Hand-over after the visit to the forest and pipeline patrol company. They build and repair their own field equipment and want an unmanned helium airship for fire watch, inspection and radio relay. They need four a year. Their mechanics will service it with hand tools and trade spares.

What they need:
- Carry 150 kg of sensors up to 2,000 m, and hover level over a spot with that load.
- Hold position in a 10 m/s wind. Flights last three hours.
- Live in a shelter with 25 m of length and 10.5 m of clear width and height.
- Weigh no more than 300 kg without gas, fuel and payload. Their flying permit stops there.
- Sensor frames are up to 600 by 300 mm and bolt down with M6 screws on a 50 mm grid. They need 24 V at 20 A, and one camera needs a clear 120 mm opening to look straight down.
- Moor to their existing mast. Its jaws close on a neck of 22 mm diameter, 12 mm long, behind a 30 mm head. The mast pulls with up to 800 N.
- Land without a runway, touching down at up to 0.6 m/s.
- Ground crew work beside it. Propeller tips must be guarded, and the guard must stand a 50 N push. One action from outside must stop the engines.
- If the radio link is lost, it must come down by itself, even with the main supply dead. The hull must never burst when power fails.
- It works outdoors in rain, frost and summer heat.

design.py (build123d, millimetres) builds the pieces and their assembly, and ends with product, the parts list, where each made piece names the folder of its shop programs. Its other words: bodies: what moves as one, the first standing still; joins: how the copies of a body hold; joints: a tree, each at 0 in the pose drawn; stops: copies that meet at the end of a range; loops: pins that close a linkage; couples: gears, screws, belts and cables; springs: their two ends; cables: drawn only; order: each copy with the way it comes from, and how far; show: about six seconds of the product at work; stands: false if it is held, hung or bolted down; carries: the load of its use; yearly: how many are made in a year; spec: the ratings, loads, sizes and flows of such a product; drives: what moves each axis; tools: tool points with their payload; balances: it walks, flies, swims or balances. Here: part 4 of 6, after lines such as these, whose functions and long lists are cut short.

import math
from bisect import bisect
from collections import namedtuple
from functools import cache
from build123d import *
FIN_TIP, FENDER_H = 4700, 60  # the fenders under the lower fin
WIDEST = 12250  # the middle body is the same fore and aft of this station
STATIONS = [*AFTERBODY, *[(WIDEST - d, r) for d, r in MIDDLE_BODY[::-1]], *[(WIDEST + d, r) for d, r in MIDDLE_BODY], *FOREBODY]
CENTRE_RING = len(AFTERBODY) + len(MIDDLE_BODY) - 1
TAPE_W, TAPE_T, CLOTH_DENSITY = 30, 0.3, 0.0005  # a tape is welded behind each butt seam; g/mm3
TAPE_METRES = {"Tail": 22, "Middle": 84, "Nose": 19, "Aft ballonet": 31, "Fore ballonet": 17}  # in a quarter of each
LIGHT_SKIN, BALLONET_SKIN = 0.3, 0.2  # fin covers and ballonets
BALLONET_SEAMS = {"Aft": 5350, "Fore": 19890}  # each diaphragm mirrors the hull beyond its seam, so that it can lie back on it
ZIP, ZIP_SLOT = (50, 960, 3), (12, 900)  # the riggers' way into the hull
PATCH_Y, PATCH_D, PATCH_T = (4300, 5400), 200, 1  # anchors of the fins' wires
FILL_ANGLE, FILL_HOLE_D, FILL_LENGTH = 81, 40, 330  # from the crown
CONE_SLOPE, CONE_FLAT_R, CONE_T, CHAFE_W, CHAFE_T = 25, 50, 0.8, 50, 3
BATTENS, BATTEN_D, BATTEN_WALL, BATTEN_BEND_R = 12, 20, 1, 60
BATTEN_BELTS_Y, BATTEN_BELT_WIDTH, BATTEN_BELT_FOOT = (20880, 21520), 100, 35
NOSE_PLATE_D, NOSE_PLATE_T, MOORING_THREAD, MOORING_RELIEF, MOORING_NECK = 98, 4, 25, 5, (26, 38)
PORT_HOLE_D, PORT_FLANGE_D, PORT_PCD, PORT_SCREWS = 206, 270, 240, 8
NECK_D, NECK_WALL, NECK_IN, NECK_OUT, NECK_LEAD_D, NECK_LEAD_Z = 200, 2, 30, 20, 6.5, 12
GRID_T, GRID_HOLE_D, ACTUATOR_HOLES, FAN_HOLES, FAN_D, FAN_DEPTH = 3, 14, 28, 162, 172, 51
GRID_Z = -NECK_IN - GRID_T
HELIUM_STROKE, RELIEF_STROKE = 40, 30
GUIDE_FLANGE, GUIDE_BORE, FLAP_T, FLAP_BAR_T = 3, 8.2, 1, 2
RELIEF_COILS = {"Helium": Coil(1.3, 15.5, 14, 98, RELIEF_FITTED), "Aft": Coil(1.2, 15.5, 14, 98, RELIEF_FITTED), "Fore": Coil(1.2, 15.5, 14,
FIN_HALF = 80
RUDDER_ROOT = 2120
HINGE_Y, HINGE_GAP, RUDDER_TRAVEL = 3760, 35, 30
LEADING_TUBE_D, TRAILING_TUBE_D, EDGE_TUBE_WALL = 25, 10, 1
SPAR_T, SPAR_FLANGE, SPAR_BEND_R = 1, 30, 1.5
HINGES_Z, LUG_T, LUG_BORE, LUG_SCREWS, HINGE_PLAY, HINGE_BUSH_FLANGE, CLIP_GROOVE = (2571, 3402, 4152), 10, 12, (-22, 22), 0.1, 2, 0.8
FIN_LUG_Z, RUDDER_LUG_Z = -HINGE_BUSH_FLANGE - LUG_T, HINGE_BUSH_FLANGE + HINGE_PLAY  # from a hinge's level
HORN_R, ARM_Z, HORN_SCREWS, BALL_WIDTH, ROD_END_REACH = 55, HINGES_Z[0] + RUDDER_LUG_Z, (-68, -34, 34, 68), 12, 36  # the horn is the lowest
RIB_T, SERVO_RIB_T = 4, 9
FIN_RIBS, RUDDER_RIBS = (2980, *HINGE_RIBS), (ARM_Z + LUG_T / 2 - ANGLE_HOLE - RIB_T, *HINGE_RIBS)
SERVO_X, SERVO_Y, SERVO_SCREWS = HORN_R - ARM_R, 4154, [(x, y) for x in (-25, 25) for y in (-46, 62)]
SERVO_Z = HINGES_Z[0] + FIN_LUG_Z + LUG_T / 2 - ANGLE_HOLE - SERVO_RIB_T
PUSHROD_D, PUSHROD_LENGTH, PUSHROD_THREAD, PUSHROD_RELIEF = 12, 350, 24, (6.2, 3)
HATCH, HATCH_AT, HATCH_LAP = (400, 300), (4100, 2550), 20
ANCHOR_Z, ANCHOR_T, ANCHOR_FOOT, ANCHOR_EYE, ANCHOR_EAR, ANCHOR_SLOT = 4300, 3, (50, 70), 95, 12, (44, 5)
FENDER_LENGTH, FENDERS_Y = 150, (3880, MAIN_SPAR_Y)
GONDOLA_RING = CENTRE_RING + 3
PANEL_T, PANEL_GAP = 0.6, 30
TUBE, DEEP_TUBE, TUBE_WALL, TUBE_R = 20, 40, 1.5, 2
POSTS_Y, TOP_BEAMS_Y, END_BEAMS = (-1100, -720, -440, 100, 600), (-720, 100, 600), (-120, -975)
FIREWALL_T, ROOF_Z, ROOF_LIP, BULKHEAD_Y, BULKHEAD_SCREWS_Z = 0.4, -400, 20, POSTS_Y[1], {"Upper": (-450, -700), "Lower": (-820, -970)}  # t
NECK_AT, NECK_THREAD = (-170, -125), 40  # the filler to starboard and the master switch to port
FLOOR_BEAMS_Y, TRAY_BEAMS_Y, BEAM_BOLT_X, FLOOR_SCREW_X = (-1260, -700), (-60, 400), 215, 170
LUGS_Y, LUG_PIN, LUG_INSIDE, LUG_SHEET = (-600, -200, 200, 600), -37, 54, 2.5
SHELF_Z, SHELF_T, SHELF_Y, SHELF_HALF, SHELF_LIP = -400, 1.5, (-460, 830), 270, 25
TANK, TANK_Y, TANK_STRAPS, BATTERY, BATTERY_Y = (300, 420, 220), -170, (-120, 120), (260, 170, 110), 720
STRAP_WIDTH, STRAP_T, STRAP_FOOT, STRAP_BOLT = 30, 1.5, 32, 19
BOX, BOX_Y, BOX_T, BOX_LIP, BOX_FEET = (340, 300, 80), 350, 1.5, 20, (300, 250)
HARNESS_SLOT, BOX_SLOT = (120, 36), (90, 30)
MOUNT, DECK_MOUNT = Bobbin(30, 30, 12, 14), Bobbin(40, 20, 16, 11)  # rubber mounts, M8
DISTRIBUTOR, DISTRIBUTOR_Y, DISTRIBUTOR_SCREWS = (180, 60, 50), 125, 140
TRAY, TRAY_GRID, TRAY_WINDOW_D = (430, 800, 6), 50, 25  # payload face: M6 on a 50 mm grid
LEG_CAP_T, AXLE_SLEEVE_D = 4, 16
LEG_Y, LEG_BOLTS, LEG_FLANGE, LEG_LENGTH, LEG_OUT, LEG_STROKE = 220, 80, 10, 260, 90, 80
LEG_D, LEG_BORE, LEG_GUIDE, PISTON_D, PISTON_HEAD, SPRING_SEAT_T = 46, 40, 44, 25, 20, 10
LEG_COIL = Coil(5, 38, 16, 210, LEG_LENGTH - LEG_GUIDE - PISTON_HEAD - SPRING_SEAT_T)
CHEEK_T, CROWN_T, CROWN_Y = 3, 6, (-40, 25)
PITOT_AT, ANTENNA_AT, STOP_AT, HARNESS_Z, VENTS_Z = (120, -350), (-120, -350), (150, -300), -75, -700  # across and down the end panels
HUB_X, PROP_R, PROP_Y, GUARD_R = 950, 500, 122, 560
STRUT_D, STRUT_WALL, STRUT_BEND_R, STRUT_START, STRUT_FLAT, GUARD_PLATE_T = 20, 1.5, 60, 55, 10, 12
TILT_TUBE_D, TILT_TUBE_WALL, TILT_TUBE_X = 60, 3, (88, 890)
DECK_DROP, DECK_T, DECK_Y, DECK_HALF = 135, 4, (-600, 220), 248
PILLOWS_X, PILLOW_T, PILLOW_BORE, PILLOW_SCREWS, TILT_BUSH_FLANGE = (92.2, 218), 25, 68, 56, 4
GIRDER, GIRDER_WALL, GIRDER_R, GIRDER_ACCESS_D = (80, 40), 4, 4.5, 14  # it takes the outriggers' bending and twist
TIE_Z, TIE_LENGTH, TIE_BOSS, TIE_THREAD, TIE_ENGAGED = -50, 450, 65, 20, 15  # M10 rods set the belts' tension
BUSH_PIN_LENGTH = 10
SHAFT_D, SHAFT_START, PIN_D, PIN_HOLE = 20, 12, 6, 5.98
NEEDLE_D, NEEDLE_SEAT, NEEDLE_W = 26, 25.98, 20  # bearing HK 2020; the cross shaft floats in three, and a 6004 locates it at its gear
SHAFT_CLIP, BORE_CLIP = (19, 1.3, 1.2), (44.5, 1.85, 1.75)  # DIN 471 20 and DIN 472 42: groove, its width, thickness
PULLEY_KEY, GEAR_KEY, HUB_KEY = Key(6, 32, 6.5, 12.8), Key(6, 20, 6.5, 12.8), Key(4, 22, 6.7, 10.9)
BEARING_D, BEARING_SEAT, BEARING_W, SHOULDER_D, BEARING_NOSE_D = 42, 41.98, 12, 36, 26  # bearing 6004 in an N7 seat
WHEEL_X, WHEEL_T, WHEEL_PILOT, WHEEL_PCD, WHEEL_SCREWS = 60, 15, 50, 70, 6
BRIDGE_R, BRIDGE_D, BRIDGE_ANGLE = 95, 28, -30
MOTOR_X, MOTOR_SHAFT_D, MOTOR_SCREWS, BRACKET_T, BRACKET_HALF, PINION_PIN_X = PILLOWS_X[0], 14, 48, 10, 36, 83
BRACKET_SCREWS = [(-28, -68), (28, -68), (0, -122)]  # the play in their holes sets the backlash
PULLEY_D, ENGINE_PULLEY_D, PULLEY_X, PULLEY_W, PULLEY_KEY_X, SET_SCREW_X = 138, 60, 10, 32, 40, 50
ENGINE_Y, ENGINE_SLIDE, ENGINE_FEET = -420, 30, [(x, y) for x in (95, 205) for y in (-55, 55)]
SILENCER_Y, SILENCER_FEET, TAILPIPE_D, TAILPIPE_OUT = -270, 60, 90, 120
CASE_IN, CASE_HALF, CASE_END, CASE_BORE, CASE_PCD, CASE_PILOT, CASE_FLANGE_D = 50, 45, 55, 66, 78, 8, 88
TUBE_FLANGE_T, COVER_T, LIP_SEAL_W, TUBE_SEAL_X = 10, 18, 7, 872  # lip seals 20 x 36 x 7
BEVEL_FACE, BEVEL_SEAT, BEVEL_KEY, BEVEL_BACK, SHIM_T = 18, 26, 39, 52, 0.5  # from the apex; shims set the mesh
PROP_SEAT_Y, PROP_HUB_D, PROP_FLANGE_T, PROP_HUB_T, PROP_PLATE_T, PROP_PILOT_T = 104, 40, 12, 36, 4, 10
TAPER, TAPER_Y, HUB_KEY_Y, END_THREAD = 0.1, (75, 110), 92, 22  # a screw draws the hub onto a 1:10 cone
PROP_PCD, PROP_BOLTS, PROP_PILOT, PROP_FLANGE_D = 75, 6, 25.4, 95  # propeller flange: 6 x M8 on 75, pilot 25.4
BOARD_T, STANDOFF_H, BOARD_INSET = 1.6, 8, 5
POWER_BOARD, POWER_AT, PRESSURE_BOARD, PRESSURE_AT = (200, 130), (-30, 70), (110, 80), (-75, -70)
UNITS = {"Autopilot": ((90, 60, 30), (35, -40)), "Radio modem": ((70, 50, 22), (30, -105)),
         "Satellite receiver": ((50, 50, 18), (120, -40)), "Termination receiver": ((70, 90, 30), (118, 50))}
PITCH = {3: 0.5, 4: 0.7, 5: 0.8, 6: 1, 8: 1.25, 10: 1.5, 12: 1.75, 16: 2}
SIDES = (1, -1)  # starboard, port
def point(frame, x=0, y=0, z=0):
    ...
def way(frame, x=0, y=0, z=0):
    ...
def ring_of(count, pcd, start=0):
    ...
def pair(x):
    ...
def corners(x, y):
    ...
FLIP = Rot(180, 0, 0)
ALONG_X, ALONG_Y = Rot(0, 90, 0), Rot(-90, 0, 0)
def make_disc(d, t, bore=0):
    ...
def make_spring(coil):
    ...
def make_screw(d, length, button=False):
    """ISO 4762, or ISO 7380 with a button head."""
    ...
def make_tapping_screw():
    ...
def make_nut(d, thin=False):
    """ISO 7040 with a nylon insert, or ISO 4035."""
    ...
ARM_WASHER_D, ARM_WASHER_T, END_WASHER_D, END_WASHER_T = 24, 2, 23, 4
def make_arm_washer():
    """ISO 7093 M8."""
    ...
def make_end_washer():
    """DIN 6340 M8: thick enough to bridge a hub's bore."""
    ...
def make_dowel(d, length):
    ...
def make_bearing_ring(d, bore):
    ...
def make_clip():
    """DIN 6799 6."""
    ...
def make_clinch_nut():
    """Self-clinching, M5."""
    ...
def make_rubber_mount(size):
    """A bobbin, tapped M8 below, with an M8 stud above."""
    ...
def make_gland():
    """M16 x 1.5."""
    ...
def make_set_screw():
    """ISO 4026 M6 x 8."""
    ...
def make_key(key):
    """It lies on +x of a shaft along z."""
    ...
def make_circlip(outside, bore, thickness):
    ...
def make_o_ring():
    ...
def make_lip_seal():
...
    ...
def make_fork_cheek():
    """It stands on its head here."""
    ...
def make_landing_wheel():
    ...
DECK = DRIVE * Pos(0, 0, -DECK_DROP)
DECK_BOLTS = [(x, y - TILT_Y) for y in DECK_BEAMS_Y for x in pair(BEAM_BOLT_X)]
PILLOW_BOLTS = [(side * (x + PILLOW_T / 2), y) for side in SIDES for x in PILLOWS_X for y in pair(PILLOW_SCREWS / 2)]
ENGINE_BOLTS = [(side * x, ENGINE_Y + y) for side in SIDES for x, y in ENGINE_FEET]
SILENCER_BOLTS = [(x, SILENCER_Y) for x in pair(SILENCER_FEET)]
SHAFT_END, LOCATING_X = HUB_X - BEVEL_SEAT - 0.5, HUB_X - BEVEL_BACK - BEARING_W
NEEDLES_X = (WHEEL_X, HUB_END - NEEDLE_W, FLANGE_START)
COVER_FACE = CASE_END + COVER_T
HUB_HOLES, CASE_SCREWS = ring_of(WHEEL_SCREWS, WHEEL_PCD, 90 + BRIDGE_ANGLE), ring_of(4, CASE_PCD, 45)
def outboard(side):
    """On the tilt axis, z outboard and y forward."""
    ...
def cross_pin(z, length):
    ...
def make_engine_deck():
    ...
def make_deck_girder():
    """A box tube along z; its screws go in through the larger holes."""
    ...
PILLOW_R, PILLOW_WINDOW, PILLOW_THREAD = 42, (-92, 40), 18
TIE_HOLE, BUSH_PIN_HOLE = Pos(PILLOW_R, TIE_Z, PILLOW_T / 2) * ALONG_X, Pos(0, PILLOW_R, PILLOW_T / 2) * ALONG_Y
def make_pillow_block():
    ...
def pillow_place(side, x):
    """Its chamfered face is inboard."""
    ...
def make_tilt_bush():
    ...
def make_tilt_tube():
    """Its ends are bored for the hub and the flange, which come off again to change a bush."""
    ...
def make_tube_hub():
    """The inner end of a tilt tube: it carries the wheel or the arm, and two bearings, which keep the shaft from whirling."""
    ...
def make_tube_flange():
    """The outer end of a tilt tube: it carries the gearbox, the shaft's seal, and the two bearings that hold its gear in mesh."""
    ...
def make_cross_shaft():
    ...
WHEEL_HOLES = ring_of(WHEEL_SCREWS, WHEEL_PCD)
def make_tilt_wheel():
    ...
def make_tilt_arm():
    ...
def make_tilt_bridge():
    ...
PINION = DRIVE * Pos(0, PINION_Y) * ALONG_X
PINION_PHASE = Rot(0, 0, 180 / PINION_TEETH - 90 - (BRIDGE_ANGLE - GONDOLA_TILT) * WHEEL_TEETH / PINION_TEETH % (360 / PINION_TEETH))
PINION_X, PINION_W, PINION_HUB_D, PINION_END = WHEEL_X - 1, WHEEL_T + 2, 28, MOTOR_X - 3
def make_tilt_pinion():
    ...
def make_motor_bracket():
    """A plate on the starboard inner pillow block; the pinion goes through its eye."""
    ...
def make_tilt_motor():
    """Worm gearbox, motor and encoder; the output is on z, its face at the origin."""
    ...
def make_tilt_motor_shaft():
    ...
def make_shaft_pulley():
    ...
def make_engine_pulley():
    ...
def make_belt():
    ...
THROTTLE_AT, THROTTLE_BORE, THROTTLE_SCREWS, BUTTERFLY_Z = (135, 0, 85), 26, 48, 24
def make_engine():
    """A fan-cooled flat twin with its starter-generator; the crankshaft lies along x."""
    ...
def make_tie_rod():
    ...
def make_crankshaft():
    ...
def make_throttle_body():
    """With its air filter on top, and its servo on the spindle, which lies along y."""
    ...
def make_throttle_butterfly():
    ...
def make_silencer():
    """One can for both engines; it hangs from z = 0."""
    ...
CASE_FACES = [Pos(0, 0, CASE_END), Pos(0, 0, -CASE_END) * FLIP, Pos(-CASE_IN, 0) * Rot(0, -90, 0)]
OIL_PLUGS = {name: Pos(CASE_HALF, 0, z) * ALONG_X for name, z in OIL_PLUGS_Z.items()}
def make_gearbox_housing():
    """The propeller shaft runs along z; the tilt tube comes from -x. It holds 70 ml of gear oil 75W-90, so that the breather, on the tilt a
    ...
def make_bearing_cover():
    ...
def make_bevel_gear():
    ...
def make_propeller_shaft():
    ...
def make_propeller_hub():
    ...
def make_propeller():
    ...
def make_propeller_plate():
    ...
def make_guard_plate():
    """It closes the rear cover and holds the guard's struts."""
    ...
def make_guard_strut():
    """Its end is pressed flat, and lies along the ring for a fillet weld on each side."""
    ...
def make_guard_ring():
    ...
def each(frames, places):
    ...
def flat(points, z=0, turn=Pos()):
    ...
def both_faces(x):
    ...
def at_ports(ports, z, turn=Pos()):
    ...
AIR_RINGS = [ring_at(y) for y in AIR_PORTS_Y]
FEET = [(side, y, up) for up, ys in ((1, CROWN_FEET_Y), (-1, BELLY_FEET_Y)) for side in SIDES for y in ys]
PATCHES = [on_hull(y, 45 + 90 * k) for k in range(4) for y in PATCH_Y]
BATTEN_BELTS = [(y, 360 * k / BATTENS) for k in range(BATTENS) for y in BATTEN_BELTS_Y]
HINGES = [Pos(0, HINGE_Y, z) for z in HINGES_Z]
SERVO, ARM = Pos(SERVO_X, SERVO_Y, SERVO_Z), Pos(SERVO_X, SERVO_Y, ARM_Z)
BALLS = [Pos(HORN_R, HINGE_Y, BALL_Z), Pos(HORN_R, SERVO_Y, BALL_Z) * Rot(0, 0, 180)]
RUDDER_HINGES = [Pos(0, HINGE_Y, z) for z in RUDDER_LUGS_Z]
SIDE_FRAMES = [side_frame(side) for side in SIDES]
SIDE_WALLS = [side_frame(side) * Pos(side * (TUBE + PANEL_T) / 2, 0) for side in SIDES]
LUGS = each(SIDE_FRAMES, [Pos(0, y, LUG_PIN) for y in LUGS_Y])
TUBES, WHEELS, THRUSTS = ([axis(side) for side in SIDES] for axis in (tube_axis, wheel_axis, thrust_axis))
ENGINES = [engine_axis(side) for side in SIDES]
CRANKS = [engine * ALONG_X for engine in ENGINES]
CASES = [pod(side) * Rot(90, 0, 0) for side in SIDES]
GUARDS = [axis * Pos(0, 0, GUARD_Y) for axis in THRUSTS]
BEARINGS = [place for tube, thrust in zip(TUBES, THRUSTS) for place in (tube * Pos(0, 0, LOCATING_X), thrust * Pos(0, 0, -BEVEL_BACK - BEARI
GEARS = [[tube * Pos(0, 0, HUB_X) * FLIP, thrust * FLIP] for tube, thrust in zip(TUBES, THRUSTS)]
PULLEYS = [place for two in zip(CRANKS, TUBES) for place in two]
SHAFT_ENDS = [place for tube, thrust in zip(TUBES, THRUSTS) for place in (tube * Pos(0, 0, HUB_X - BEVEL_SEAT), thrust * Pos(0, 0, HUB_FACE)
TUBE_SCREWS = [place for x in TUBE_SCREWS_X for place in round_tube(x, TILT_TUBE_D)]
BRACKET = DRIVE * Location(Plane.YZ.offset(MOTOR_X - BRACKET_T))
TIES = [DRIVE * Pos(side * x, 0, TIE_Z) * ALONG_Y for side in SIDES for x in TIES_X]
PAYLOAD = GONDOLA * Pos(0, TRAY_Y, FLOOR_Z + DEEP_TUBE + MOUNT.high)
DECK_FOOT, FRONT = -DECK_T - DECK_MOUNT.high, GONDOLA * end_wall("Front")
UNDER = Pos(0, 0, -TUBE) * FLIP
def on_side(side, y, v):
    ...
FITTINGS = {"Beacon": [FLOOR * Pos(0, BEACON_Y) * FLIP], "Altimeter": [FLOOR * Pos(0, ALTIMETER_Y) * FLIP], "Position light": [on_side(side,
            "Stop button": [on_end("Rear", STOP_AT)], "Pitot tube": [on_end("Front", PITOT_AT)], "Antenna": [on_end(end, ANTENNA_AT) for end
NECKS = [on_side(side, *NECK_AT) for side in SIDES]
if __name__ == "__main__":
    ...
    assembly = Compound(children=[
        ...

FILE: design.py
        *[place * make_fan_frame() for place in at_ports(FANS, -NECK_IN)],  # Fan frame
        *[place * make_fan_impeller() for place in at_ports(FANS, -NECK_IN)],  # Fan impeller
        *[place * make_fan_flap() for place in at_ports(FANS, GRID_Z - FLAP_T)],  # Fan flap
        *[place * make_flap_bar() for place in at_ports(FANS, GRID_Z - FLAP_T - FLAP_BAR_T)],  # Flap bar
        *[place * make_screw(4, 16) for place in each(at_ports(FANS, GRID_Z - FLAP_T - FLAP_BAR_T, FLIP), ring_of(2, FAN_HOLES))],  # Fan screw
        *[place * make_fan_guard() for place in at_ports(FANS, FAN_DEPTH - NECK_IN)],  # Fan guard
        *[place * make_screw(4, 10) for place in each(at_ports(FANS, FAN_DEPTH - NECK_IN + FLAP_BAR_T), ring_of(2, FAN_HOLES))],  # Fan guard screw

        *[fin * make_fin_root() for fin in FINS],  # Fin root
        *[fin * ROOT_TOE * make_root_toe() for fin in FINS],  # Root toe
        *[fin * make_inner_spar() for fin in FINS],  # Inner spar
        *[fin * make_outer_spar() for fin in FINS],  # Outer spar
        *[fin * make_main_spar() for fin in FINS],  # Main spar
        *[fin * edge_tube_place(LEADING_FOLD, LEADING_TUBE_D) * make_leading_tube() for fin in FINS],  # Leading tube
        *[fin * Pos(0, 0, SERVO_Z) * make_servo_rib() for fin in FINS],  # Servo rib
        *[fin * Pos(0, 0, FIN_RIBS[0]) * make_fin_rib(FIN_RIBS[0]) for fin in FINS],  # Fin rib A
        *[fin * Pos(0, 0, FIN_RIBS[1]) * make_fin_rib(FIN_RIBS[1]) for fin in FINS],  # Fin rib B
        *[fin * Pos(0, 0, FIN_RIBS[2]) * make_fin_rib(FIN_RIBS[2]) for fin in FINS],  # Fin rib C
        *[fin * Pos(0, 0, TIP_RIB_Z) * make_fin_tip() for fin in FINS],  # Fin tip
        *[fin * make_leading_cover() for fin in FINS],  # Leading cover
        *[place * make_fore_cover() for place in each(FINS, both_faces(FIN_HALF - LIGHT_SKIN / 2))],  # Fore cover
        *[place * make_aft_cover() for place in each(FINS, both_faces(FIN_HALF - LIGHT_SKIN / 2))],  # Aft cover
        *[place * Pos(0, *HATCH_AT) * make_servo_flap() for place in each(FINS, both_faces(FIN_HALF + LIGHT_SKIN / 2))],  # Servo flap
        *[fin * Pos(0, y, ANCHOR_Z) * make_wire_anchor() for fin in FINS for y in ANCHORS_Y],  # Wire anchor
        *[FINS[2] * Pos(0, y, FIN_TIP) * make_fender() for y in FENDERS_Y],  # Fender
        *[fin * make_inner_rudder_spar() for fin in FINS],  # Inner rudder spar
        *[fin * make_outer_rudder_spar() for fin in FINS],  # Outer rudder spar
        *[fin * Pos(0, TORQUE_TUBE_Y, RUDDER_ROOT + RIB_T) * make_torque_tube() for fin in FINS],  # Torque tube
        *[fin * edge_tube_place(TRAILING_FOLD, TRAILING_TUBE_D) * make_trailing_tube() for fin in FINS],  # Trailing tube
        *[fin * Pos(0, 0, RUDDER_ROOT) * make_rudder_end(RUDDER_ROOT) for fin in FINS],  # Rudder root
        *[fin * Pos(0, 0, RUDDER_RIBS[0]) * make_rudder_rib(RUDDER_RIBS[0]) for fin in FINS],  # Rudder rib A
        *[fin * Pos(0, 0, RUDDER_RIBS[1]) * make_rudder_rib(RUDDER_RIBS[1]) for fin in FINS],  # Rudder rib B
        *[fin * Pos(0, 0, RUDDER_RIBS[2]) * make_rudder_rib(RUDDER_RIBS[2]) for fin in FINS],  # Rudder rib C
        *[fin * Pos(0, 0, TIP_RIB_Z) * make_rudder_end(TIP_RIB_Z) for fin in FINS],  # Rudder tip
        *[fin * make_trailing_cover() for fin in FINS],  # Trailing cover
        *[place * make_rudder_cover() for place in each(FINS, both_faces(FIN_HALF - LIGHT_SKIN / 2))],  # Rudder cover
        *[place * Pos(0, 0, FIN_LUG_Z) * make_hinge_lug() for place in each(FINS, HINGES)],  # Fin lug
        *[place * Rot(0, 0, 180) * make_hinge_lug() for place in each(FINS, RUDDER_HINGES[1:])],  # Rudder lug
        *[place * Pos(0, 0, -HINGE_BUSH_FLANGE) * make_hinge_bush() for place in each(FINS, HINGES)],  # Fin bush
        *[place * FLIP * make_hinge_bush() for place in each(FINS, RUDDER_HINGES)],  # Rudder bush
        *[place * make_hinge_pin(LOCATING_PIN) for place in each(FINS, PIN_HEADS[:1])],  # Hinge pin
        *[place * make_hinge_pin(FLOATING_PIN) for place in each(FINS, PIN_HEADS[1:])],  # Long hinge pin
        *[place * make_clip() for place in each(FINS, PIN_CLIPS)],  # Hinge clip
        *[place * make_screw(5, 12) for place in each(FINS, FIN_LUG_SCREWS)],  # Fin lug screw
        *[place * make_screw(5, 12) for place in each(FINS, RUDDER_LUG_SCREWS)],  # Rudder lug screw
        *[fin * Pos(0, HINGE_Y, ARM_Z) * Rot(0, 0, 180) * make_horn() for fin in FINS],  # Horn
        *[fin * Pos(0, RUDDER_WEB_Y - SPAR_T, RUDDER_RIBS[0] + RIB_T) * Rot(0, 0, 180) * make_horn_angle() for fin in FINS],  # Horn angle
        *[fin * Pos(0, FIN_WEB_Y + SPAR_T, SERVO_Z + SERVO_RIB_T) * make_lug_angle() for fin in FINS],  # Lug angle
        *[fin * SERVO * make_servo_case() for fin in FINS],  # Servo
        *[fin * SERVO * make_servo_shaft() for fin in FINS],  # Servo shaft
        *[fin * SERVO * place * make_disc(15, 1.2, 5.3) for fin in FINS for place in flat(SERVO_SCREWS, SERVO_RIB_T)],  # Servo washer
        *[fin * SERVO * place * make_screw(5, 20) for fin in FINS for place in flat(SERVO_SCREWS, SERVO_RIB_T + 1.2)],  # Servo screw
        *[fin * ARM * make_servo_arm() for fin in FINS],  # Servo arm
        *[fin * ARM * Pos(0, 0, LUG_T) * make_arm_washer() for fin in FINS],  # Arm washer
        *[fin * ARM * Pos(0, 0, LUG_T + ARM_WASHER_T) * make_screw(8, 16, True) for fin in FINS],  # Arm screw
        *[fin * Pos(HORN_R, (HINGE_Y + SERVO_Y + PUSHROD_LENGTH) / 2, BALL_Z) * ALONG_Y * make_pushrod() for fin in FINS],  # Pushrod
        *[place * make_rod_end() for place in each(FINS, BALLS)],  # Rod end
        *[place * make_rod_ball() for place in each(FINS, BALLS)],  # Rod end ball
        *[place * Pos(0, ROD_END_REACH) * ALONG_Y * make_nut(8, True) for place in each(FINS, BALLS)],  # Pushrod nut
        *[place * FLIP * Pos(0, 0, BALL_WIDTH / 2) * make_screw(8, 20, True) for place in each(FINS, BALLS)],  # Rod end bolt

        *in_sides("Top rail"),  # Top rail
        *in_sides("Bottom rail"),  # Bottom rail
        *in_sides("Rear post"),  # Rear post
        *in_sides("Front post"),  # Front post
        *in_sides("Post", PLAIN_POSTS_Y),  # Post
        *in_sides("Bulkhead post", [BULKHEAD_Y]),  # Bulkhead post
        *in_sides("Aft diagonal"),  # Aft diagonal
        *in_sides("Middle diagonal"),  # Middle diagonal
        *in_sides("Fore diagonal"),  # Fore diagonal
        *across("Top beam", TOP_BEAMS_Y),  # Top beam
        *across("Shelf beam", SHELF_BEAMS_Y),  # Shelf beam
        *across("Roof beam", ROOF_BEAMS_Y),  # Roof beam
        *across("Deck beam", DECK_BEAMS_Y),  # Deck beam
        *across("Floor beam", FLOOR_BEAMS_Y),  # Floor beam
        *across("Tray beam", TRAY_BEAMS_Y),  # Tray beam
        *across("Leg beam", LEG_BEAMS_Y),  # Leg beam
        *across("Rear upper beam"),  # Rear upper beam
        *across("Rear lower beam"),  # Rear lower beam
        *across("Front upper beam"),  # Front upper beam
        *across("Front lower beam"),  # Front lower beam
        *[lug * Pos(0, 0, -LUG_RISE) * make_suspension_lug() for lug in LUGS],  # Suspension lug
        *[SHELF * place * make_sleeve(6, TUBE) for place in flat(SHELF_BOLTS, -SHELF_T - TUBE)],  # Beam sleeve
        *[DECK * place * make_sleeve(8, TUBE) for place in flat(DECK_BOLTS, DECK_FOOT - TUBE)],  # Deck sleeve
        *[FLOOR * place * make_sleeve(6, DEEP_TUBE) for place in flat(LEG_SCREWS, PANEL_T)],  # Leg sleeve
        *[FLOOR * place * make_sleeve(8, DEEP_TUBE) for place in flat(TRAY_MOUNTS, PANEL_T)],  # Tray sleeve
        *[lug * ALONG_Y * Pos(0, 0, -LUG_SLEEVE / 2) * make_sleeve(8, LUG_SLEEVE) for lug in LUGS],  # Suspension sleeve
        *[lug * ALONG_Y * Pos(0, 0, LUG_INSIDE / 2 + LUG_SHEET) * make_screw(8, 70) for lug in LUGS],  # Suspension bolt
        *[lug * Rot(90, 0, 0) * Pos(0, 0, LUG_INSIDE / 2 + LUG_SHEET) * make_nut(8) for lug in LUGS],  # Suspension nut
        *[frame * make_saddle_pad("Aft") for frame in SIDE_FRAMES],  # Aft pad
        *[frame * make_saddle_pad("Fore") for frame in SIDE_FRAMES],  # Fore pad
        ROOF * make_firewall_roof(),  # Firewall roof-1
        *[ROOF * place * make_tapping_screw() for place in flat(ROOF_SCREWS)],  # Roof screw
        *[ROOF * place * make_gland() for place in flat(ROOF_GLANDS)],  # Roof gland
        *[ROOF * place * make_nut(16, True) for place in flat(ROOF_GLANDS, -FIREWALL_T, FLIP)],  # Gland nut
        BULKHEAD * make_upper_bulkhead(),  # Upper bulkhead-1
        BULKHEAD * make_lower_bulkhead(),  # Lower bulkhead-1
        *[BULKHEAD * Pos(x, 0, z) * ALONG_Y * make_tapping_screw() for places in BULKHEAD_SCREWS.values() for x, z in places],  # Bulkhead screw
        *[engine * make_air_duct() for engine in ENGINES],  # Air duct
        *[wall * make_aft_side_panel() for wall in SIDE_WALLS],  # Aft side panel
        *[wall * make_fore_side_panel() for wall in SIDE_WALLS],  # Fore side panel
        GONDOLA * end_wall("Rear") * make_rear_panel(),  # Rear panel-1
        FRONT * make_front_panel(),  # Front panel-1
        FRONT * DOOR * Pos(0, 0, PANEL_T) * make_payload_door(),  # Payload door-1
        *[FRONT * DOOR * place * FLIP * make_anchor_nut() for place in DOOR_HOLES],  # Door nut
        *[FRONT * DOOR * place * Pos(0, 0, 2 * PANEL_T) * make_screw(5, 8, True) for place in DOOR_HOLES],  # Door screw
        *[GONDOLA * end_wall(end) * Pos(0, end_height(end, HARNESS_Z), PANEL_T / 2) * make_grommet(HARNESS_SLOT, PANEL_T) for end in ENDS],  # Panel grommet
        FLOOR * make_floor_panel(),  # Floor panel-1
        *[on_side(side, *at) * make_tapping_screw() for side in SIDES for at in SIDE_SCREWS],  # Side screw
        *[GONDOLA * end_wall(end) * place * make_tapping_screw() for end in ENDS for place in flat(end_screws(end), PANEL_T)],  # End screw
        *[FLOOR * place * make_tapping_screw() for place in flat(FLOOR_SCREWS, 0, FLIP)],  # Floor screw
        *[place * make_beacon() for place in FITTINGS["Beacon"]],  # Beacon
        *[place * make_altimeter() for place in FITTINGS["Altimeter"]],  # Altimeter
        *[place * make_position_light() for place in FITTINGS["Position light"]],  # Position light
        *[place * make_stop_button() for place in FITTINGS["Stop button"]],  # Stop button
        *[place * make_pitot_tube() for place in FITTINGS["Pitot tube"]],  # Pitot tube
        *[place * make_antenna() for place in FITTINGS["Antenna"]],  # Antenna
        *[place * Pos(0, 0, -PANEL_T) * FLIP * make_nut(16, True) for places in FITTINGS.values() for place in places],  # Fitting nut
        NECKS[0] * make_fuel_filler(),  # Fuel filler-1
        NECKS[1] * make_master_switch(),  # Master switch-1
        *[place * Pos(0, 0, -PANEL_T) * FLIP * make_disc(52, 6, NECK_THREAD) for place in NECKS],  # Ring nut

        SHELF * Pos(0, 0, -SHELF_T) * make_shelf(),  # Shelf-1
        *[SHELF * place * make_screw(6, 30) for place in flat(SHELF_BOLTS)],  # Shelf bolt
        *[SHELF * place * make_nut(6) for place in flat(SHELF_BOLTS, -SHELF_T, UNDER)],  # Shelf nut
        *[SHELF * place * make_clinch_nut() for place in flat(STRAP_SCREWS, -SHELF_T, FLIP)],  # Strap nut
        *[SHELF * place * make_screw(5, 8, True) for place in flat(STRAP_SCREWS, STRAP_T)],  # Strap screw
        SHELF * Pos(0, TANK_Y) * make_fuel_tank(),  # Fuel tank-1
        *[SHELF * Pos(0, y, TANK[2] + STRAP_T) * FLIP * make_tank_strap() for y in TANK_STRAPS_Y],  # Tank strap
        SHELF * Pos(0, BATTERY_Y) * make_battery(),  # Battery-1
        SHELF * Pos(0, BATTERY_Y, BATTERY[2] + STRAP_T) * FLIP * make_battery_strap(),  # Battery strap-1
        SHELF * Pos(0, DISTRIBUTOR_Y) * make_unit(DISTRIBUTOR, DISTRIBUTOR_SCREWS),  # Distribution box-1
        *[SHELF * place * make_screw(4, 8, True) for place in flat(DISTRIBUTOR_HOLES, -SHELF_T, FLIP)],  # Distribution screw
        *[SHELF * place * make_rubber_mount(MOUNT) for place in flat(BOX_MOUNTS)],  # Box mount
        *[SHELF * place * make_screw(8, 12, True) for place in flat(BOX_MOUNTS, -SHELF_T, FLIP)],  # Box mount screw
        *[AVIONICS * place * make_nut(8) for place in flat(corners(*BOX_FEET))],  # Box mount nut
        AVIONICS * Pos(0, 0, -BOX_T) * make_avionics_box(),  # Avionics box-1
        *[AVIONICS * Pos(x, y, BOX_LEADS_Z - BOX_T) * ALONG_Y * make_grommet(BOX_SLOT, BOX_T) for x in BOX_LEADS_X for y in pair((BOX[1] - BOX_T) / 2)],  # Box grommet
        AVIONICS * Pos(0, 0, BOX[2]) * FLIP * make_avionics_lid(),  # Avionics lid-1
        *[AVIONICS * place * make_tapping_screw() for place in flat(BOX_LID_SCREWS, BOX[2])],  # Box lid screw
        *[AVIONICS * place * make_disc(4.2, STANDOFF_H, 3) for place in flat(STANDOFFS, -BOX_T)],  # Standoff
        AVIONICS * Pos(*POWER_AT, STANDOFF_H - BOX_T) * make_power_board(),  # Power board-1
        AVIONICS * Pos(*PRESSURE_AT, STANDOFF_H - BOX_T) * make_pressure_board(),  # Pressure board-1
        *[AVIONICS * place * make_screw(3, 8) for place in flat(STANDOFFS, STANDOFF_H - BOX_T + BOARD_T)],  # Board screw
        AVIONICS * Pos(UNITS["Autopilot"][1]) * make_unit(UNITS["Autopilot"][0]),  # Autopilot-1
        AVIONICS * Pos(UNITS["Radio modem"][1]) * make_unit(UNITS["Radio modem"][0]),  # Radio modem-1
        AVIONICS * Pos(UNITS["Satellite receiver"][1]) * make_unit(UNITS["Satellite receiver"][0]),  # Satellite receiver-1
        AVIONICS * Pos(UNITS["Termination receiver"][1]) * make_unit(UNITS["Termination receiver"][0]),  # Termination receiver-1
        *[AVIONICS * place * make_screw(4, 8, True) for place in flat(UNIT_HOLES, -BOX_T, FLIP)],  # Unit screw
        PAYLOAD * make_payload_tray(),  # Payload tray-1
        *[PAYLOAD * place * make_rubber_mount(MOUNT) for place in flat(TRAY_FEET, -MOUNT.high)],  # Tray mount
        *[PAYLOAD * place * make_nut(8, True) for place in flat(TRAY_FEET, TRAY[2])],  # Tray nut
        *[FLOOR * place * make_screw(8, 50, True) for place in flat(TRAY_MOUNTS, 0, FLIP)],  # Tray bolt

        LEG * make_leg_housing(),  # Leg housing-1
        LEG * Pos(0, 0, -LEG_FLANGE) * make_leg_flange(),  # Leg flange-1
        LEG * make_leg_cap(),  # Leg cap-1
        LEG * make_spring_seat(),  # Spring seat-1
        LEG * Pos(0, 0, -SPRING_SEAT_T - LEG_COIL.fitted) * make_spring(LEG_COIL),  # Leg spring-1
        LEG * Pos(0, 0, PISTON_END) * make_leg_piston(),  # Leg piston-1
        LEG * Pos(0, 0, -LEG_LENGTH) * make_leg_bush(),  # Leg bush-1
        LEG * Pos(0, 0, -SPRING_SEAT_T) * make_damper_case(),  # Leg damper-1
        LEG * Pos(0, 0, -SPRING_SEAT_T - LEG_COIL.fitted) * make_damper_rod(),  # Leg damper rod-1
        *[FLOOR * place * make_screw(6, 65) for place in flat(LEG_SCREWS, -LEG_CAP_T - LEG_FLANGE, FLIP)],  # Leg bolt
        *[FLOOR * place * make_nut(6) for place in flat(LEG_SCREWS, PANEL_T + DEEP_TUBE)],  # Leg nut
        FORK * make_fork_crown(),  # Fork crown-1
        *[FORK * place * make_fork_cheek() for place in both_faces(FORK_HALF - CHEEK_T / 2)],  # Fork cheek
        FORK * Pos(0, 0, CROWN_T) * make_screw(10, 25),  # Fork screw-1
        AXLE * Pos(0, 0, -FORK_INSIDE / 2) * make_axle_sleeve(),  # Axle sleeve-1
        AXLE * make_landing_wheel(),  # Landing wheel-1
        AXLE * Pos(0, 0, FORK_HALF) * make_screw(12, 70),  # Axle bolt-1
        AXLE * Pos(0, 0, -FORK_HALF) * FLIP * make_nut(12),  # Axle nut-1

        DECK * Pos(0, 0, -DECK_T) * make_engine_deck(),  # Engine deck-1
        DECK * Pos(0, 0, -DECK_T - GIRDER[1] / 2) * ALONG_X * make_deck_girder(),  # Deck girder-1
        *[DECK * place * make_rubber_mount(DECK_MOUNT) for place in flat(DECK_BOLTS, DECK_FOOT)],  # Deck mount
        *[DECK * place * make_screw(8, 30, True) for place in flat(DECK_BOLTS, DECK_FOOT, UNDER)],  # Deck bolt
        *[DECK * place * make_nut(8) for place in flat(DECK_BOLTS)],  # Deck nut
        DECK * Pos(0, SILENCER_Y, -DECK_T) * make_silencer(),  # Silencer-1
        *[DECK * place * make_screw(6, 16) for place in flat(SILENCER_BOLTS)],  # Silencer screw
        *[engine * make_engine() for engine in ENGINES],  # Engine
        *[crank * make_crankshaft() for crank in CRANKS],  # Crankshaft
        *[crank * make_engine_pulley() for crank in CRANKS],  # Engine pulley
        *[place * Pos(0, 0, PULLEY_KEY_X) * make_key(PULLEY_KEY) for place in PULLEYS],  # Pulley key
        *[place * Pos(PULLEY_KEY.floor + PULLEY_KEY.width + 8, 0, SET_SCREW_X) * ALONG_X * make_set_screw() for place in PULLEYS],  # Pulley screw
        *[engine * Pos(THROTTLE_AT) * make_throttle_body() for engine in ENGINES],  # Throttle body
        *[engine * Pos(THROTTLE_AT) * Pos(0, 0, BUTTERFLY_Z) * make_throttle_butterfly() for engine in ENGINES],  # Throttle butterfly
        *[engine * Pos(THROTTLE_AT) * place * Pos(0, 0, 3) * make_screw(4, 10) for engine in ENGINES for place in ring_of(2, THROTTLE_SCREWS)],  # Throttle screw
        *[DECK * place * make_disc(16, 1.6, 8.4) for place in flat(ENGINE_BOLTS, -DECK_T, FLIP)],  # Engine washer
        *[DECK * place * make_screw(8, 20) for place in flat(ENGINE_BOLTS, -DECK_T - 1.6, FLIP)],  # Engine screw
        *[outboard(side) * Pos(0, 0, PULLEY_X + PULLEY_W / 2) * make_belt() for side in SIDES],  # Belt
        *[pillow_place(side, x) * make_pillow_block() for side in SIDES for x in PILLOWS_X],  # Pillow block
        *[outboard(side) * Pos(0, 0, x) * make_tilt_bush() for side in SIDES for x in PILLOWS_X],  # Tilt bush
        *[pillow_place(side, x) * BUSH_PIN_HOLE * FLIP * make_dowel(PIN_D, BUSH_PIN_LENGTH) for side in SIDES for x in PILLOWS_X],  # Bush pin
        *[DECK * place * make_screw(8, 20) for place in flat(PILLOW_BOLTS, -DECK_T - GIRDER_WALL, FLIP)],  # Pillow screw
        *[tie * Pos(0, 0, ENGINE_Y + TIE_BOSS - TIE_ENGAGED + TIE_LENGTH) * make_tie_rod() for tie in TIES],  # Tie rod
        *[place * Pos(0, 0, PILLOW_R) * make_nut(10) for place in each(TIES, [FLIP, Pos()])],  # Tie nut
        *[tie * Pos(0, 0, ENGINE_Y + TIE_BOSS) * make_nut(10, True) for tie in TIES],  # Tie lock nut
        *[tube * make_tilt_tube() for tube in TUBES],  # Tilt tube
        *[tube * make_tube_hub() for tube in TUBES],  # Tube hub
        *[tube * make_tube_flange() for tube in TUBES],  # Tube flange
        *[place * make_screw(6, 12, True) for place in each(TUBES, TUBE_SCREWS)],  # Tube screw
        WHEELS[0] * Pos(0, 0, WHEEL_X) * make_tilt_wheel(),  # Tilt wheel-1
        WHEELS[1] * Pos(0, 0, WHEEL_X) * make_tilt_arm(),  # Tilt arm-1
        *[place * Pos(0, 0, WHEEL_X) * FLIP * make_screw(6, 25) for place in each(WHEELS, WHEEL_HOLES)],  # Wheel screw
        WHEELS[0] * Pos(BRIDGE_R, 0) * make_tilt_bridge(),  # Tilt bridge-1
        *[wheel * Pos(BRIDGE_R, 0, WHEEL_X + WHEEL_T) * make_screw(10, 35, True) for wheel in WHEELS],  # Bridge screw
        BRACKET * make_motor_bracket(),  # Motor bracket-1
        *[BRACKET * place * make_screw(8, 35) for place in flat(BRACKET_SCREWS, BRACKET_T + PILLOW_T)],  # Bracket bolt
        PINION * Pos(0, 0, MOTOR_X) * make_tilt_motor(),  # Tilt motor-1
        PINION * PINION_PHASE * make_tilt_motor_shaft(),  # Tilt motor shaft-1
        *[PINION * place * make_screw(5, 20) for place in flat(corners(MOTOR_SCREWS, MOTOR_SCREWS), MOTOR_X - BRACKET_T, FLIP)],  # Motor screw
        PINION * PINION_PHASE * make_tilt_pinion(),  # Tilt pinion-1
        PINION * PINION_PHASE * cross_pin(PINION_PIN_X, PINION_HUB_D) * make_dowel(PIN_D, PINION_HUB_D),  # Pinion pin-1
        *[tube * make_cross_shaft() for tube in TUBES],  # Cross shaft
        *[tube * make_shaft_pulley() for tube in TUBES],  # Shaft pulley
        *[tube * Pos(0, 0, x) * make_disc(NEEDLE_D, NEEDLE_W, SHAFT_D + 0.04) for tube in TUBES for x in NEEDLES_X],  # Needle bearing

        *[place * make_bearing_ring(BEARING_D, 27.6) for place in BEARINGS],  # Bearing outer ring
        *[place * make_bearing_ring(27, SHAFT_D) for place in BEARINGS],  # Bearing inner ring
        *[tube * Pos(0, 0, LOCATING_X - SHAFT_CLIP[2]) * make_circlip(24.2, SHAFT_CLIP[0], SHAFT_CLIP[2]) for tube in TUBES],  # Shaft circlip
        *[tube * Pos(0, 0, LOCATING_X + BEARING_W) * make_circlip(BORE_CLIP[0], 36.3, BORE_CLIP[2]) for tube in TUBES],  # Bore circlip
        *[driving * make_bevel_gear() for driving, _ in GEARS],  # Driving bevel gear
        *[driven * make_bevel_gear() for _, driven in GEARS],  # Driven bevel gear
        *[place * Pos(0, 0, BEVEL_KEY) * make_key(GEAR_KEY) for two in GEARS for place in two],  # Gear key
        *[place * Pos(0, 0, BEVEL_BACK - SHIM_T) * make_disc(BEARING_NOSE_D, SHIM_T, SHAFT_D + 0.1) for two in GEARS for place in two],  # Gear shim
        *[place * make_end_washer() for place in SHAFT_ENDS],  # End washer
        *[place * Pos(0, 0, END_WASHER_T) * make_screw(8, 20, True) for place in SHAFT_ENDS[::2]],  # Gear screw
        *[place * Pos(0, 0, END_WASHER_T) * make_screw(8, 25) for place in SHAFT_ENDS[1::2]],  # Hub screw
        *[place * make_lip_seal() for tube, thrust in zip(TUBES, THRUSTS) for place in (tube * Pos(0, 0, TUBE_SEAL_X), thrust * Pos(0, 0, COVER_FACE - 0.5) * FLIP)],  # Lip seal
        *[thrust * FLIP * Pos(0, 0, COVER_FACE - 0.5 - LIP_SEAL_W) * make_end_cap() for thrust in THRUSTS],  # End cap
        *[case * face * Pos(0, 0, -CASE_PILOT / 2) * make_o_ring() for case in CASES for face in CASE_FACES],  # Gearbox O-ring
        *[case * OIL_PLUGS["Breather"] * make_oil_plug(10) for case in CASES],  # Breather
        *[case * OIL_PLUGS["Drain plug"] * make_oil_plug(4) for case in CASES],  # Drain plug
        *[case * make_gearbox_housing() for case in CASES],  # Gearbox housing
        *[place * make_bearing_cover() for place in each(THRUSTS, [FLIP, Pos()])],  # Bearing cover
        *[place * Pos(0, 0, TILT_TUBE_X[1]) * FLIP * make_screw(5, 25) for place in each(TUBES, CASE_SCREWS)],  # Flange screw
        *[place * Pos(0, 0, COVER_FACE) * make_screw(5, 30) for place in each(THRUSTS, CASE_SCREWS)],  # Cover screw
        *[place * Pos(0, 0, -COVER_FACE - GUARD_PLATE_T) * FLIP * make_screw(5, 45) for place in each(THRUSTS, CASE_SCREWS)],  # Guard screw
        *[thrust * make_propeller_shaft() for thrust in THRUSTS],  # Propeller shaft
        *[thrust * make_propeller_hub() for thrust in THRUSTS],  # Propeller hub
        *[thrust * Pos(0, 0, HUB_KEY_Y) * make_key(HUB_KEY) for thrust in THRUSTS],  # Hub key
        *[thrust * Pos(0, 0, PROP_Y) * make_propeller() for thrust in THRUSTS],  # Propeller
        *[thrust * Pos(0, 0, PROP_SEAT_Y + PROP_HUB_T) * make_propeller_plate() for thrust in THRUSTS],  # Propeller plate
        *[place * Pos(0, 0, PROP_SEAT_Y + PROP_HUB_T + PROP_PLATE_T) * make_screw(8, 50) for place in each(THRUSTS, ring_of(PROP_BOLTS, PROP_PCD))],  # Propeller bolt
        *[guard * make_guard_plate() for guard in GUARDS],  # Guard plate
        *[place * make_guard_strut() for place in each(GUARDS, ring_of(4, 0, 45))],  # Guard strut
        *[thrust * Pos(0, 0, PROP_Y) * make_guard_ring() for thrust in THRUSTS],  # Guard ring
    ])


# ================================================================ the product
# Screws in tapped holes go in with locking compound, which the joins leave out
HULL_GREY, FIN_CREAM, GONDOLA_DARK = "#968b8e plastic", "#e0c6b6 plastic", "#2e211d paint"
FIN_PAINT, ANODISED, BLACK, LINING = "#e0c6b6 paint", "anodised aluminium", "black plastic", "#d9d4c4 plastic"
SHEET_ALU, BAR_ALU, STAINLESS = "aluminium 5052-H32", "aluminium 6061-T6", "stainless steel 304"
pieces, bodies, joints, joins, couples, loops, stops, springs, drives, order, cables = {}, {"hull": []}, [], [], [], [], [], [], [], [], []


def made(material, finish, *names, folder=None, **more):
    for name in names:
        pieces[name] = {"folder": folder or name.lower().replace(" ", "_"), "material": material, "finish": finish, **more}


def standard(size, *names):
    for name in names:
        pieces[name] = {"bought": size}


def bought(name, what, finish, grams, threads=(), **more):
    pieces[name] = {"bought": what, "finish": finish, "grams": grams, "threads": list(threads), **more}


def thread(d, place, length, male=False, pitch=None):
    """Down from the place's origin."""
    return {"male": male, "d": d, "pitch": pitch or PITCH[d], "from": point(place), "to": point(place, z=-length)}


def copies(name, count=1, unit=0):
    """The copies of a piece that belong to one unit of several alike."""
    return [f"{name}-{unit * count + k + 1}" for k in range(count)]


def put(names, frame=Pos(), *moves):
    """A step: the moves, in that frame, lead from the place outward."""
    step = {"put": [names] if isinstance(names, str) else list(names)}
    if len(moves) == 1:
        step.update({"from": way(frame, *moves[0]).normalized(), "travel": Vector(moves[0]).length})
    elif moves:
        step["path"] = [way(frame, *move) for move in moves]
    return step


def group(name, steps, frame=Pos(), *moves):
    return [{"group": name, "steps": steps}, put(f"@{name}", frame, *moves)]


def join(how, first, others):
    joins.extend([first, other, how] for other in ([others] if isinstance(others, str) else others))


def joint(name, kind, on, frame, members, **more):
    """A joint on the frame's z, and the body that it moves."""
    bodies[name] = members
    joints.append({"name": name, "type": kind, "on": on, "moves": name, "at": point(frame), "axis": way(frame, z=1), **more})


def cable(d, points, finish="black rubber"):
    points = [Vector(p) for p in points]
    ways = [((p - a).normalized() if a != p else Vector()) + ((b - p).normalized() if b != p else Vector()) for a, p, b in zip(points[:1] + points, points, points[1:] + points[-1:])]
    cables.append({"d": d, "finish": finish, "through": [["hull", p, w.normalized()] for p, w in zip(points, ways)]})


def through(frame, *points):
    return [point(frame, *p) for p in points]


def over_hull(start, end, lift, step=450):
    """Points on the skin from one (y, angle) to another."""
    count = math.ceil(math.hypot(end[0] - start[0], math.radians(end[1] - start[1]) * hull_radius(start[0])) / step)
    return [point(on_hull(*[a + (b - a) * k / count for a, b in zip(start, end)]), z=lift) for k in range(count + 1)]


def panel_name(ring, k):
    if ring == CENTRE_RING:
        return {0: "Crown panel-1", 2: "Flank panel-1", 4: "Belly panel-1", 6: "Flank panel-2"}.get(k, f"Hull panel K-{k // 2 + 1}")
    if ring in SHARED_RINGS:
        return f"Hull panel {chr(65 + 2 * CENTRE_RING - ring)}-{k + 9}"
    if ring in AIR_RINGS and k == 4:
        return f"{list(BALLONET_SEAMS)[AIR_RINGS.index(ring)]} port panel-1"
    return f"Hull panel {chr(65 + ring - len(SHARED_RINGS) * (ring > CENTRE_RING))}-{k + 1 - (ring in AIR_RINGS and k > 4)}"


def panel_at(y, angle):
    count = panels_in(ring_at(y))
    return panel_name(ring_at(y), round(angle * count / 360) % count)


# ---------------------------------------------------------------- envelope, ballonets and curtains
BALLONETS = {end: [copies(f"{end} ballonet panel {chr(65 + ring)}", panels_between(*ballonet_ring(end, ring))) for ring in range(len(ballonet_stations(end)) - 1)] for end in BALLONET_SEAMS}
made("fabric", HULL_GREY, *{panel_name(ring, k).rpartition("-")[0]: 0 for ring in RINGS for k in range(panels_in(ring))}, "Tail cap", "Nose cap", "Wire patch", "Batten belt")
made("fabric", LINING, *[panels[0][:-2] for rings in BALLONETS.values() for panels in rings], "Aft ballonet tip", "Fore ballonet tip", "Crown curtain", "Belly curtain", "Curtain foot", "Curtain doubler")
made("fabric", HULL_GREY, "Loop tab", "Wire loop", folder="loop_tab")
bought("Fill elbow", "inflation elbow DN40 with check valve, pressure tap and weld flange", "#3a2a26 plastic", 260, material="TPU")
bought("Access zip", f"gas-tight zip {ZIP_SLOT[1]} long, on weldable tape", HULL_GREY, 110, material="TPU")
for name, metres in TAPE_METRES.items():
    thickness = BALLONET_SKIN if "ballonet" in name else TAPE_T
    bought(f"{name} tape", f"seam tape {TAPE_W} x {thickness}, polyurethane-coated, {metres} m from the roll", LINING, round(1000 * metres * TAPE_W * thickness * CLOTH_DENSITY), material="fabric")

for ring in RINGS:  # radio-frequency welds, each panel to the tapes behind its seams
    count, middle = panels_in(ring), (STATIONS[ring][0] + STATIONS[ring + 1][0]) / 2
    room = list(TAPE_ENDS)[bisect(list(BALLONET_SEAMS.values()), middle)]
    for k in range(count):
        join("weld", panel_name(ring, k), [panel_name(ring, (k + 1) % count), panel_at(STATIONS[ring][0] - 1, 360 * k / count + 1) if ring else "Tail cap-1", f"{room} tape-{4 * k // count + 1}"])
join("weld", "Nose cap-1", copies("Hull panel U", 4))
for end, rings in BALLONETS.items():
    tapes = copies(f"{end} ballonet tape", 4)
    joins += [[panel, tapes[4 * k // len(panels)], "weld"] for panels in rings for k, panel in enumerate(panels)]
    for k, tape in enumerate(tapes):
        join("weld", tape, [f"{end} ballonet tip-1", panel_at(BALLONET_SEAMS[end], 90 * k + 45)])
CURTAINS = copies("Crown curtain", 2) + copies("Belly curtain", 2)
CURTAIN_FEET = {name: [f"Curtain foot-{k + 1}" for k, at in enumerate(FEET) if at[::2] == place] for name, place in zip(CURTAINS, [(side, up) for up in SIDES for side in SIDES])}
for k, (side, y, up) in enumerate(FEET):
    join("weld", f"Curtain foot-{k + 1}", [CURTAINS[(side < 0) + 2 * (up < 0)], panel_at(y, 90 - 90 * up)])
for k in range(len(SIDES)):
    join("weld", f"Fill elbow-{k + 1}", f"Flank panel-{k + 1}")
join("weld", "Access zip-1", "Belly panel-1")
for k, name in enumerate(CURTAINS):
    join("sew", name, copies("Curtain doubler", len(LUGS_Y), k))
join("sew", panel_name(GONDOLA_RING, 4), copies("Loop tab", 8))  # through the skin into the belly curtains' feet, and taped tight
for k in range(8):
    join("glue", f"Wire patch-{k + 1}", panel_at(PATCH_Y[k % 2], 45 + 90 * (k // 2)))
    join("sew", f"Wire patch-{k + 1}", f"Wire loop-{k + 1}")

# ---------------------------------------------------------------- valves and fans
made("rubber EPDM", "black rubber", "Port gasket", "Air port gasket", "Fan flap")
made("foam", "black rubber", "Valve seal")  # soft closed-cell EPDM
made(SHEET_ALU, ANODISED, "Port flange", "Air port flange", "Clamp ring", "Air clamp ring", "Port grid", "Valve lid", "Flap bar", "Fan guard")
made(SHEET_ALU, "aluminium", "Valve guard")
made(BAR_ALU, ANODISED, "Port neck")
made("acetal (POM)", "white plastic", "Valve guide")
made(STAINLESS, "stainless steel", "Valve stem", *[f"{name} valve spring" for name in RELIEF_COILS])
standard("ISO7380 M5x10", "Port screw", "Lid screw")
standard("NYLON M5", "Port washer", "Lid washer")
standard("ISO4762 M4x10", "Actuator screw", "Fan guard screw")
standard("ISO4762 M4x12", "Valve guard screw")
standard("ISO4762 M4x16", "Fan screw")
standard("ISO7089 M8", "Valve washer")
standard("ISO7040 M8", "Valve nut")
standard("ISO10511 M4", "Valve guard nut")
ACTUATOR, BLOWER = "linear actuator 24 V 20 W, 200 N, 50 mm, with end switches", "axial fan 172 x 51 with brushless motor 24 V 120 W, 700 Pa"
bought("Valve actuator", ACTUATOR, ANODISED, 380, [thread(4, place, 10) for place in ring_of(2, ACTUATOR_HOLES)])
bought("Valve actuator rod", ACTUATOR, "stainless steel", 70, [thread(5, Pos(), 12)])
bought("Fan frame", BLOWER, BLACK, 620, [thread(4, place * end, 14) for place in ring_of(2, FAN_HOLES) for end in (FLIP, Pos(0, 0, FAN_DEPTH))])
bought("Fan impeller", BLOWER, BLACK, 230)
OUT, IN = (0, 0, 300), (0, 0, -300)
LID = ("Valve lid", "Valve seal", "Lid washer", "Lid screw")
PORT_PANELS = ["Crown panel-1"] * 2 + ["Aft port panel-1", "Fore port panel-1"] * 2
PANEL_WORK = {panel: [] for panel in PORT_PANELS}


def fit_port(k, inner):
    """Lists a port's joins and steps; inner: what goes on its grid."""
    port, air = PORTS[k], k - len(HELIUM_PORTS)
    ring, gasket, flange = [f"{name}-{k + 1}" if air < 0 else f"Air {name.lower()}-{air + 1}" for name in ("Clamp ring", "Port gasket", "Port flange")]
    join("weld", f"Port neck-{k + 1}", [flange, f"Port grid-{k + 1}"])
    join("glue", ring, PORT_PANELS[k])
    body = [put(f"Port neck-{k + 1}"), put(flange, port, OUT), put(f"Port grid-{k + 1}", port, IN), *inner]
    steps = [put(ring, port, IN), put(gasket, port, OUT), *group(f"port {k + 1}", body, port, OUT),
             *[put(name, port * place, OUT) for piece in ("washer", "screw") for name, place in zip(copies(f"Port {piece}", PORT_SCREWS, k), port_screws(PORT_RADII[k]))]]
    if k < len(VALVES):
        join("glue", f"Valve seal-{k + 1}", f"Valve lid-{k + 1}")
        steps += [*group(f"lid {k + 1}", [put(f"Valve lid-{k + 1}"), put(f"Valve seal-{k + 1}", port, IN)], port, OUT), *[put(f"Lid {piece}-{k + 1}", port, OUT) for piece in ("washer", "screw")]]
    PANEL_WORK[PORT_PANELS[k]] += steps


joint("helium valve", "slide", "hull", HELIUM, ["Valve actuator rod-1", *[f"{piece}-1" for piece in LID]], range=[0, HELIUM_STROKE])
drives.append({"joint": "helium valve", "by": ["Valve actuator-1", "Valve actuator rod-1"], "rated": 200, "peak": 300, "speed": 10, "brake": True})
fit_port(0, [put(["Valve actuator-1", "Valve actuator rod-1"], HELIUM, IN), put(copies("Actuator screw", 2), HELIUM, OUT)])
for k, (room, port) in enumerate(zip(RELIEF_COILS, RELIEFS), 1):
    name, coil, (guide, stem, washer, nut) = f"{room.lower()} relief", f"{room} valve spring-1", [f"Valve {piece}-{k}" for piece in ("guide", "stem", "washer", "nut")]
    joint(name, "slide", "hull", port * Pos(0, 0, GRID_Z), [stem, washer, nut, *[f"{piece}-{k + 1}" for piece in LID]], range=[0, RELIEF_STROKE])
    stops += [{"joint": name, "at": 0, "between": [f"Valve seal-{k + 1}", f"Port neck-{k + 1}"]}, {"joint": name, "at": RELIEF_STROKE, "between": [washer, guide]}]
    springs.append({"copy": coil, "from": [name, point(port, z=RELIEF_SEAT_Z)], "to": ["hull", point(port, z=GRID_Z - GUIDE_FLANGE)]})
    join("press", guide, f"Port grid-{k + 1}")
    guard = [put(f"Valve guard-{k - 1}", port, IN), put(copies("Valve guard screw", 2, k - 2), port, OUT), put(copies("Valve guard nut", 2, k - 2), port, IN)] if room in BALLONET_SEAMS else []
    fit_port(k, [put(guide, port, IN), put(stem, port, OUT), *[put(piece, port, IN) for piece in (coil, washer, nut)], *guard])
for k, (end, port) in enumerate(zip(BALLONET_SEAMS, FANS)):
    name, fan = f"{end.lower()} fan", [f"Fan frame-{k + 1}", f"Fan impeller-{k + 1}"]
    joint(name, "hinge", "hull", port, fan[1:])
    drives.append({"joint": name, "by": fan, "rated": 0.15, "peak": 0.3, "speed": 36000, "brake": False})
    fit_port(len(VALVES) + k, [put(fan, port, OUT), *[put(names, port, IN) for names in (f"Fan flap-{k + 1}", f"Flap bar-{k + 1}", copies("Fan screw", 2, k))],
                               put(f"Fan guard-{k + 1}", port, OUT), put(copies("Fan guard screw", 2, k), port, OUT)])


def panel_steps(rings, places=range(8)):
    steps = []
    for ring, k in [(ring, k) for ring in rings for k in places if k < panels_in(ring)]:
        name, frame = panel_name(ring, k), on_hull(STATIONS[ring][0] + 1, 360 * k / panels_in(ring))
        steps += group(name.lower()[:-2], [put(name), *PANEL_WORK[name]], frame, (0, 0, 400)) if name in PANEL_WORK else [put(name, frame, (0, 0, 400))]
    return steps


def tape_steps(name):
    return [{"put": [tape], "in_place": "wound"} for tape in copies(f"{name} tape", 4)]


def curtain_steps(name, *moves):
    sewn = [[put(cloth), put(copies("Curtain doubler", len(LUGS_Y), CURTAINS.index(cloth)), Pos(), (side * 50, 0, 0)), put(CURTAIN_FEET[cloth], Pos(), (-side * 50, 0, 0))] for cloth, side in zip(copies(name, 2), SIDES)]
    return [step for k, steps in enumerate(sewn) for step in group(f"{name.lower()} {k + 1}", steps, Pos(), *moves)]


def ballonet_steps(end, out):
    """The diaphragm is made up aside, and goes into the open hull."""
    panels = [put(name, round_hull(360 * k / len(ring)), OUT) for ring in BALLONETS[end] for k, name in enumerate(ring)]
    return group(f"{end.lower()} ballonet", [*panels, *tape_steps(f"{end} ballonet"), put(f"{end} ballonet tip-1", Pos(), (0, -out * 6000, 0))], Pos(), (0, out * 600, 0))


AFT_RING, FORE_RING = map(ring_at, BALLONET_SEAMS.values())
order += [*panel_steps(RINGS[:AFT_RING + 1]), put("Tail cap-1", Pos(), (0, -300, 0)), *tape_steps("Tail"), *ballonet_steps("Aft", 1), *panel_steps(RINGS[AFT_RING + 1:GONDOLA_RING + 2])]
order += [*curtain_steps("Belly curtain", (0, 0, 700), (0, 4000, 0)), *curtain_steps("Crown curtain", (0, 0, -1200), (0, 4000, 0)), *panel_steps(RINGS[GONDOLA_RING + 2:FORE_RING])]
order += [*group("bow", [*panel_steps(RINGS[FORE_RING:]), put("Nose cap-1", Pos(), (0, 300, 0)), *tape_steps("Nose"), *ballonet_steps("Fore", -1)], Pos(), (0, 2000, 0)), *tape_steps("Middle")]
order += [put("Access zip-1", Pos(), IN), put(copies("Loop tab", 8), GONDOLA, IN)]
order += [put(f"Fill elbow-{k + 1}", on_hull(WIDEST, side * FILL_ANGLE), OUT) for k, side in enumerate(SIDES)]
order += [put(f"Wire {name}-{k + 1}", place, OUT) for k, place in enumerate(PATCHES) for name in ("patch", "loop")]

# ---------------------------------------------------------------- nose
made(SHEET_ALU, "#968b8e paint", "Nose cone")
made("aluminium 6061-T4", "#968b8e paint", "Batten")
made(SHEET_ALU, ANODISED, "Nose plate")
made(STAINLESS, "stainless steel", "Mooring pin", threads=[thread(16, Pos(0, 0, -MOORING_RELIEF), MOORING_THREAD, True)])
standard("ISO7040 M16", "Mooring nut")
standard("ISO7380 M5x30", "Batten screw")
standard("ISO7040 M5", "Batten nut")
nose = [put("Nose cone-1"), put("Nose plate-2", CONE, IN), put("Mooring pin-1", CONE, IN), put("Nose plate-1", CONE, OUT), put("Mooring nut-1", CONE, OUT)]
for k in range(BATTENS):
    nose += [put(f"Batten-{k + 1}", on_cone(k, 0), OUT), put(f"Batten screw-{k + 1}", on_cone(k, 0), OUT), put(f"Batten nut-{k + 1}", on_cone(k, 0), IN)]
bought("Chafe strip", f"self-adhesive foam strip {CHAFE_W} x {CHAFE_T}, 3.5 m", HULL_GREY, 60, material="foam")
join("glue", "Chafe strip-1", copies("Hull panel T", 4))
order += [put("Chafe strip-1", Pos(), (0, 300, 0)), *group("nose", nose, Pos(), (0, 1500, 0))]
for k, (belt, at) in enumerate(zip(copies("Batten belt", len(BATTEN_BELTS)), BATTEN_BELTS)):  # bonded in their belts, the battens take the mast's pull along their length
    join("glue", belt, [panel_at(*at), f"Batten-{k // len(BATTEN_BELTS_Y) + 1}"])
    order.append(put(belt, on_hull(*at), OUT))

# ---------------------------------------------------------------- fins and control surfaces
FIN_RIB_NAMES, RUDDER_RIB_NAMES = ["Servo rib", "Fin rib A", "Fin rib B", "Fin rib C"], ["Rudder rib A", "Rudder rib B", "Rudder rib C"]
made(SHEET_ALU, FIN_PAINT, "Fin root", "Root toe")
made(SHEET_ALU, "#4a3a36 paint", "Inner spar", "Outer spar", "Inner rudder spar", "Outer rudder spar")
made(BAR_ALU, "aluminium", "Main spar", "Leading tube", "Trailing tube", "Torque tube")
made(BAR_ALU, ANODISED, "Horn", "Servo arm")
made(SHEET_ALU, "aluminium", "Lug angle", "Horn angle")
made(SHEET_ALU, "#4a3a36 paint", "Wire anchor")
made("aluminium 7075-T6", ANODISED, "Pushrod", threads=[thread(8, end, PUSHROD_THREAD, True) for end in (Pos(), Pos(0, 0, -PUSHROD_LENGTH) * FLIP)])
made(BAR_ALU, ANODISED, "Fin lug", "Rudder lug", folder="hinge_lug")
made("phosphor bronze", "bronze", "Fin bush", "Rudder bush", folder="hinge_bush")
made("stainless steel 420", "stainless steel", "Hinge pin", "Long hinge pin")  # from bar that is sold tempered
made("plywood", "birch", *FIN_RIB_NAMES, *RUDDER_RIB_NAMES)
made("plywood", FIN_PAINT, "Fin tip", "Rudder root", "Rudder tip")
made("fabric", FIN_CREAM, "Leading cover", "Fore cover", "Aft cover", "Servo flap", "Trailing cover", "Rudder cover")
standard("ISO4762 M5x12", "Fin lug screw", "Rudder lug screw")
standard("ISO7380 M8x16", "Arm screw")
standard("ISO4762 M5x20", "Servo screw")
standard("DIN6799 6", "Hinge clip")
standard("ISO4035 M8", "Pushrod nut")
standard("ISO7380 M8x20", "Rod end bolt")
SERVO_UNIT, ROD_END = "sealed servo actuator 28 V 60 W, 60 N m, 300:1, absolute sensor", "rod end M8 female"
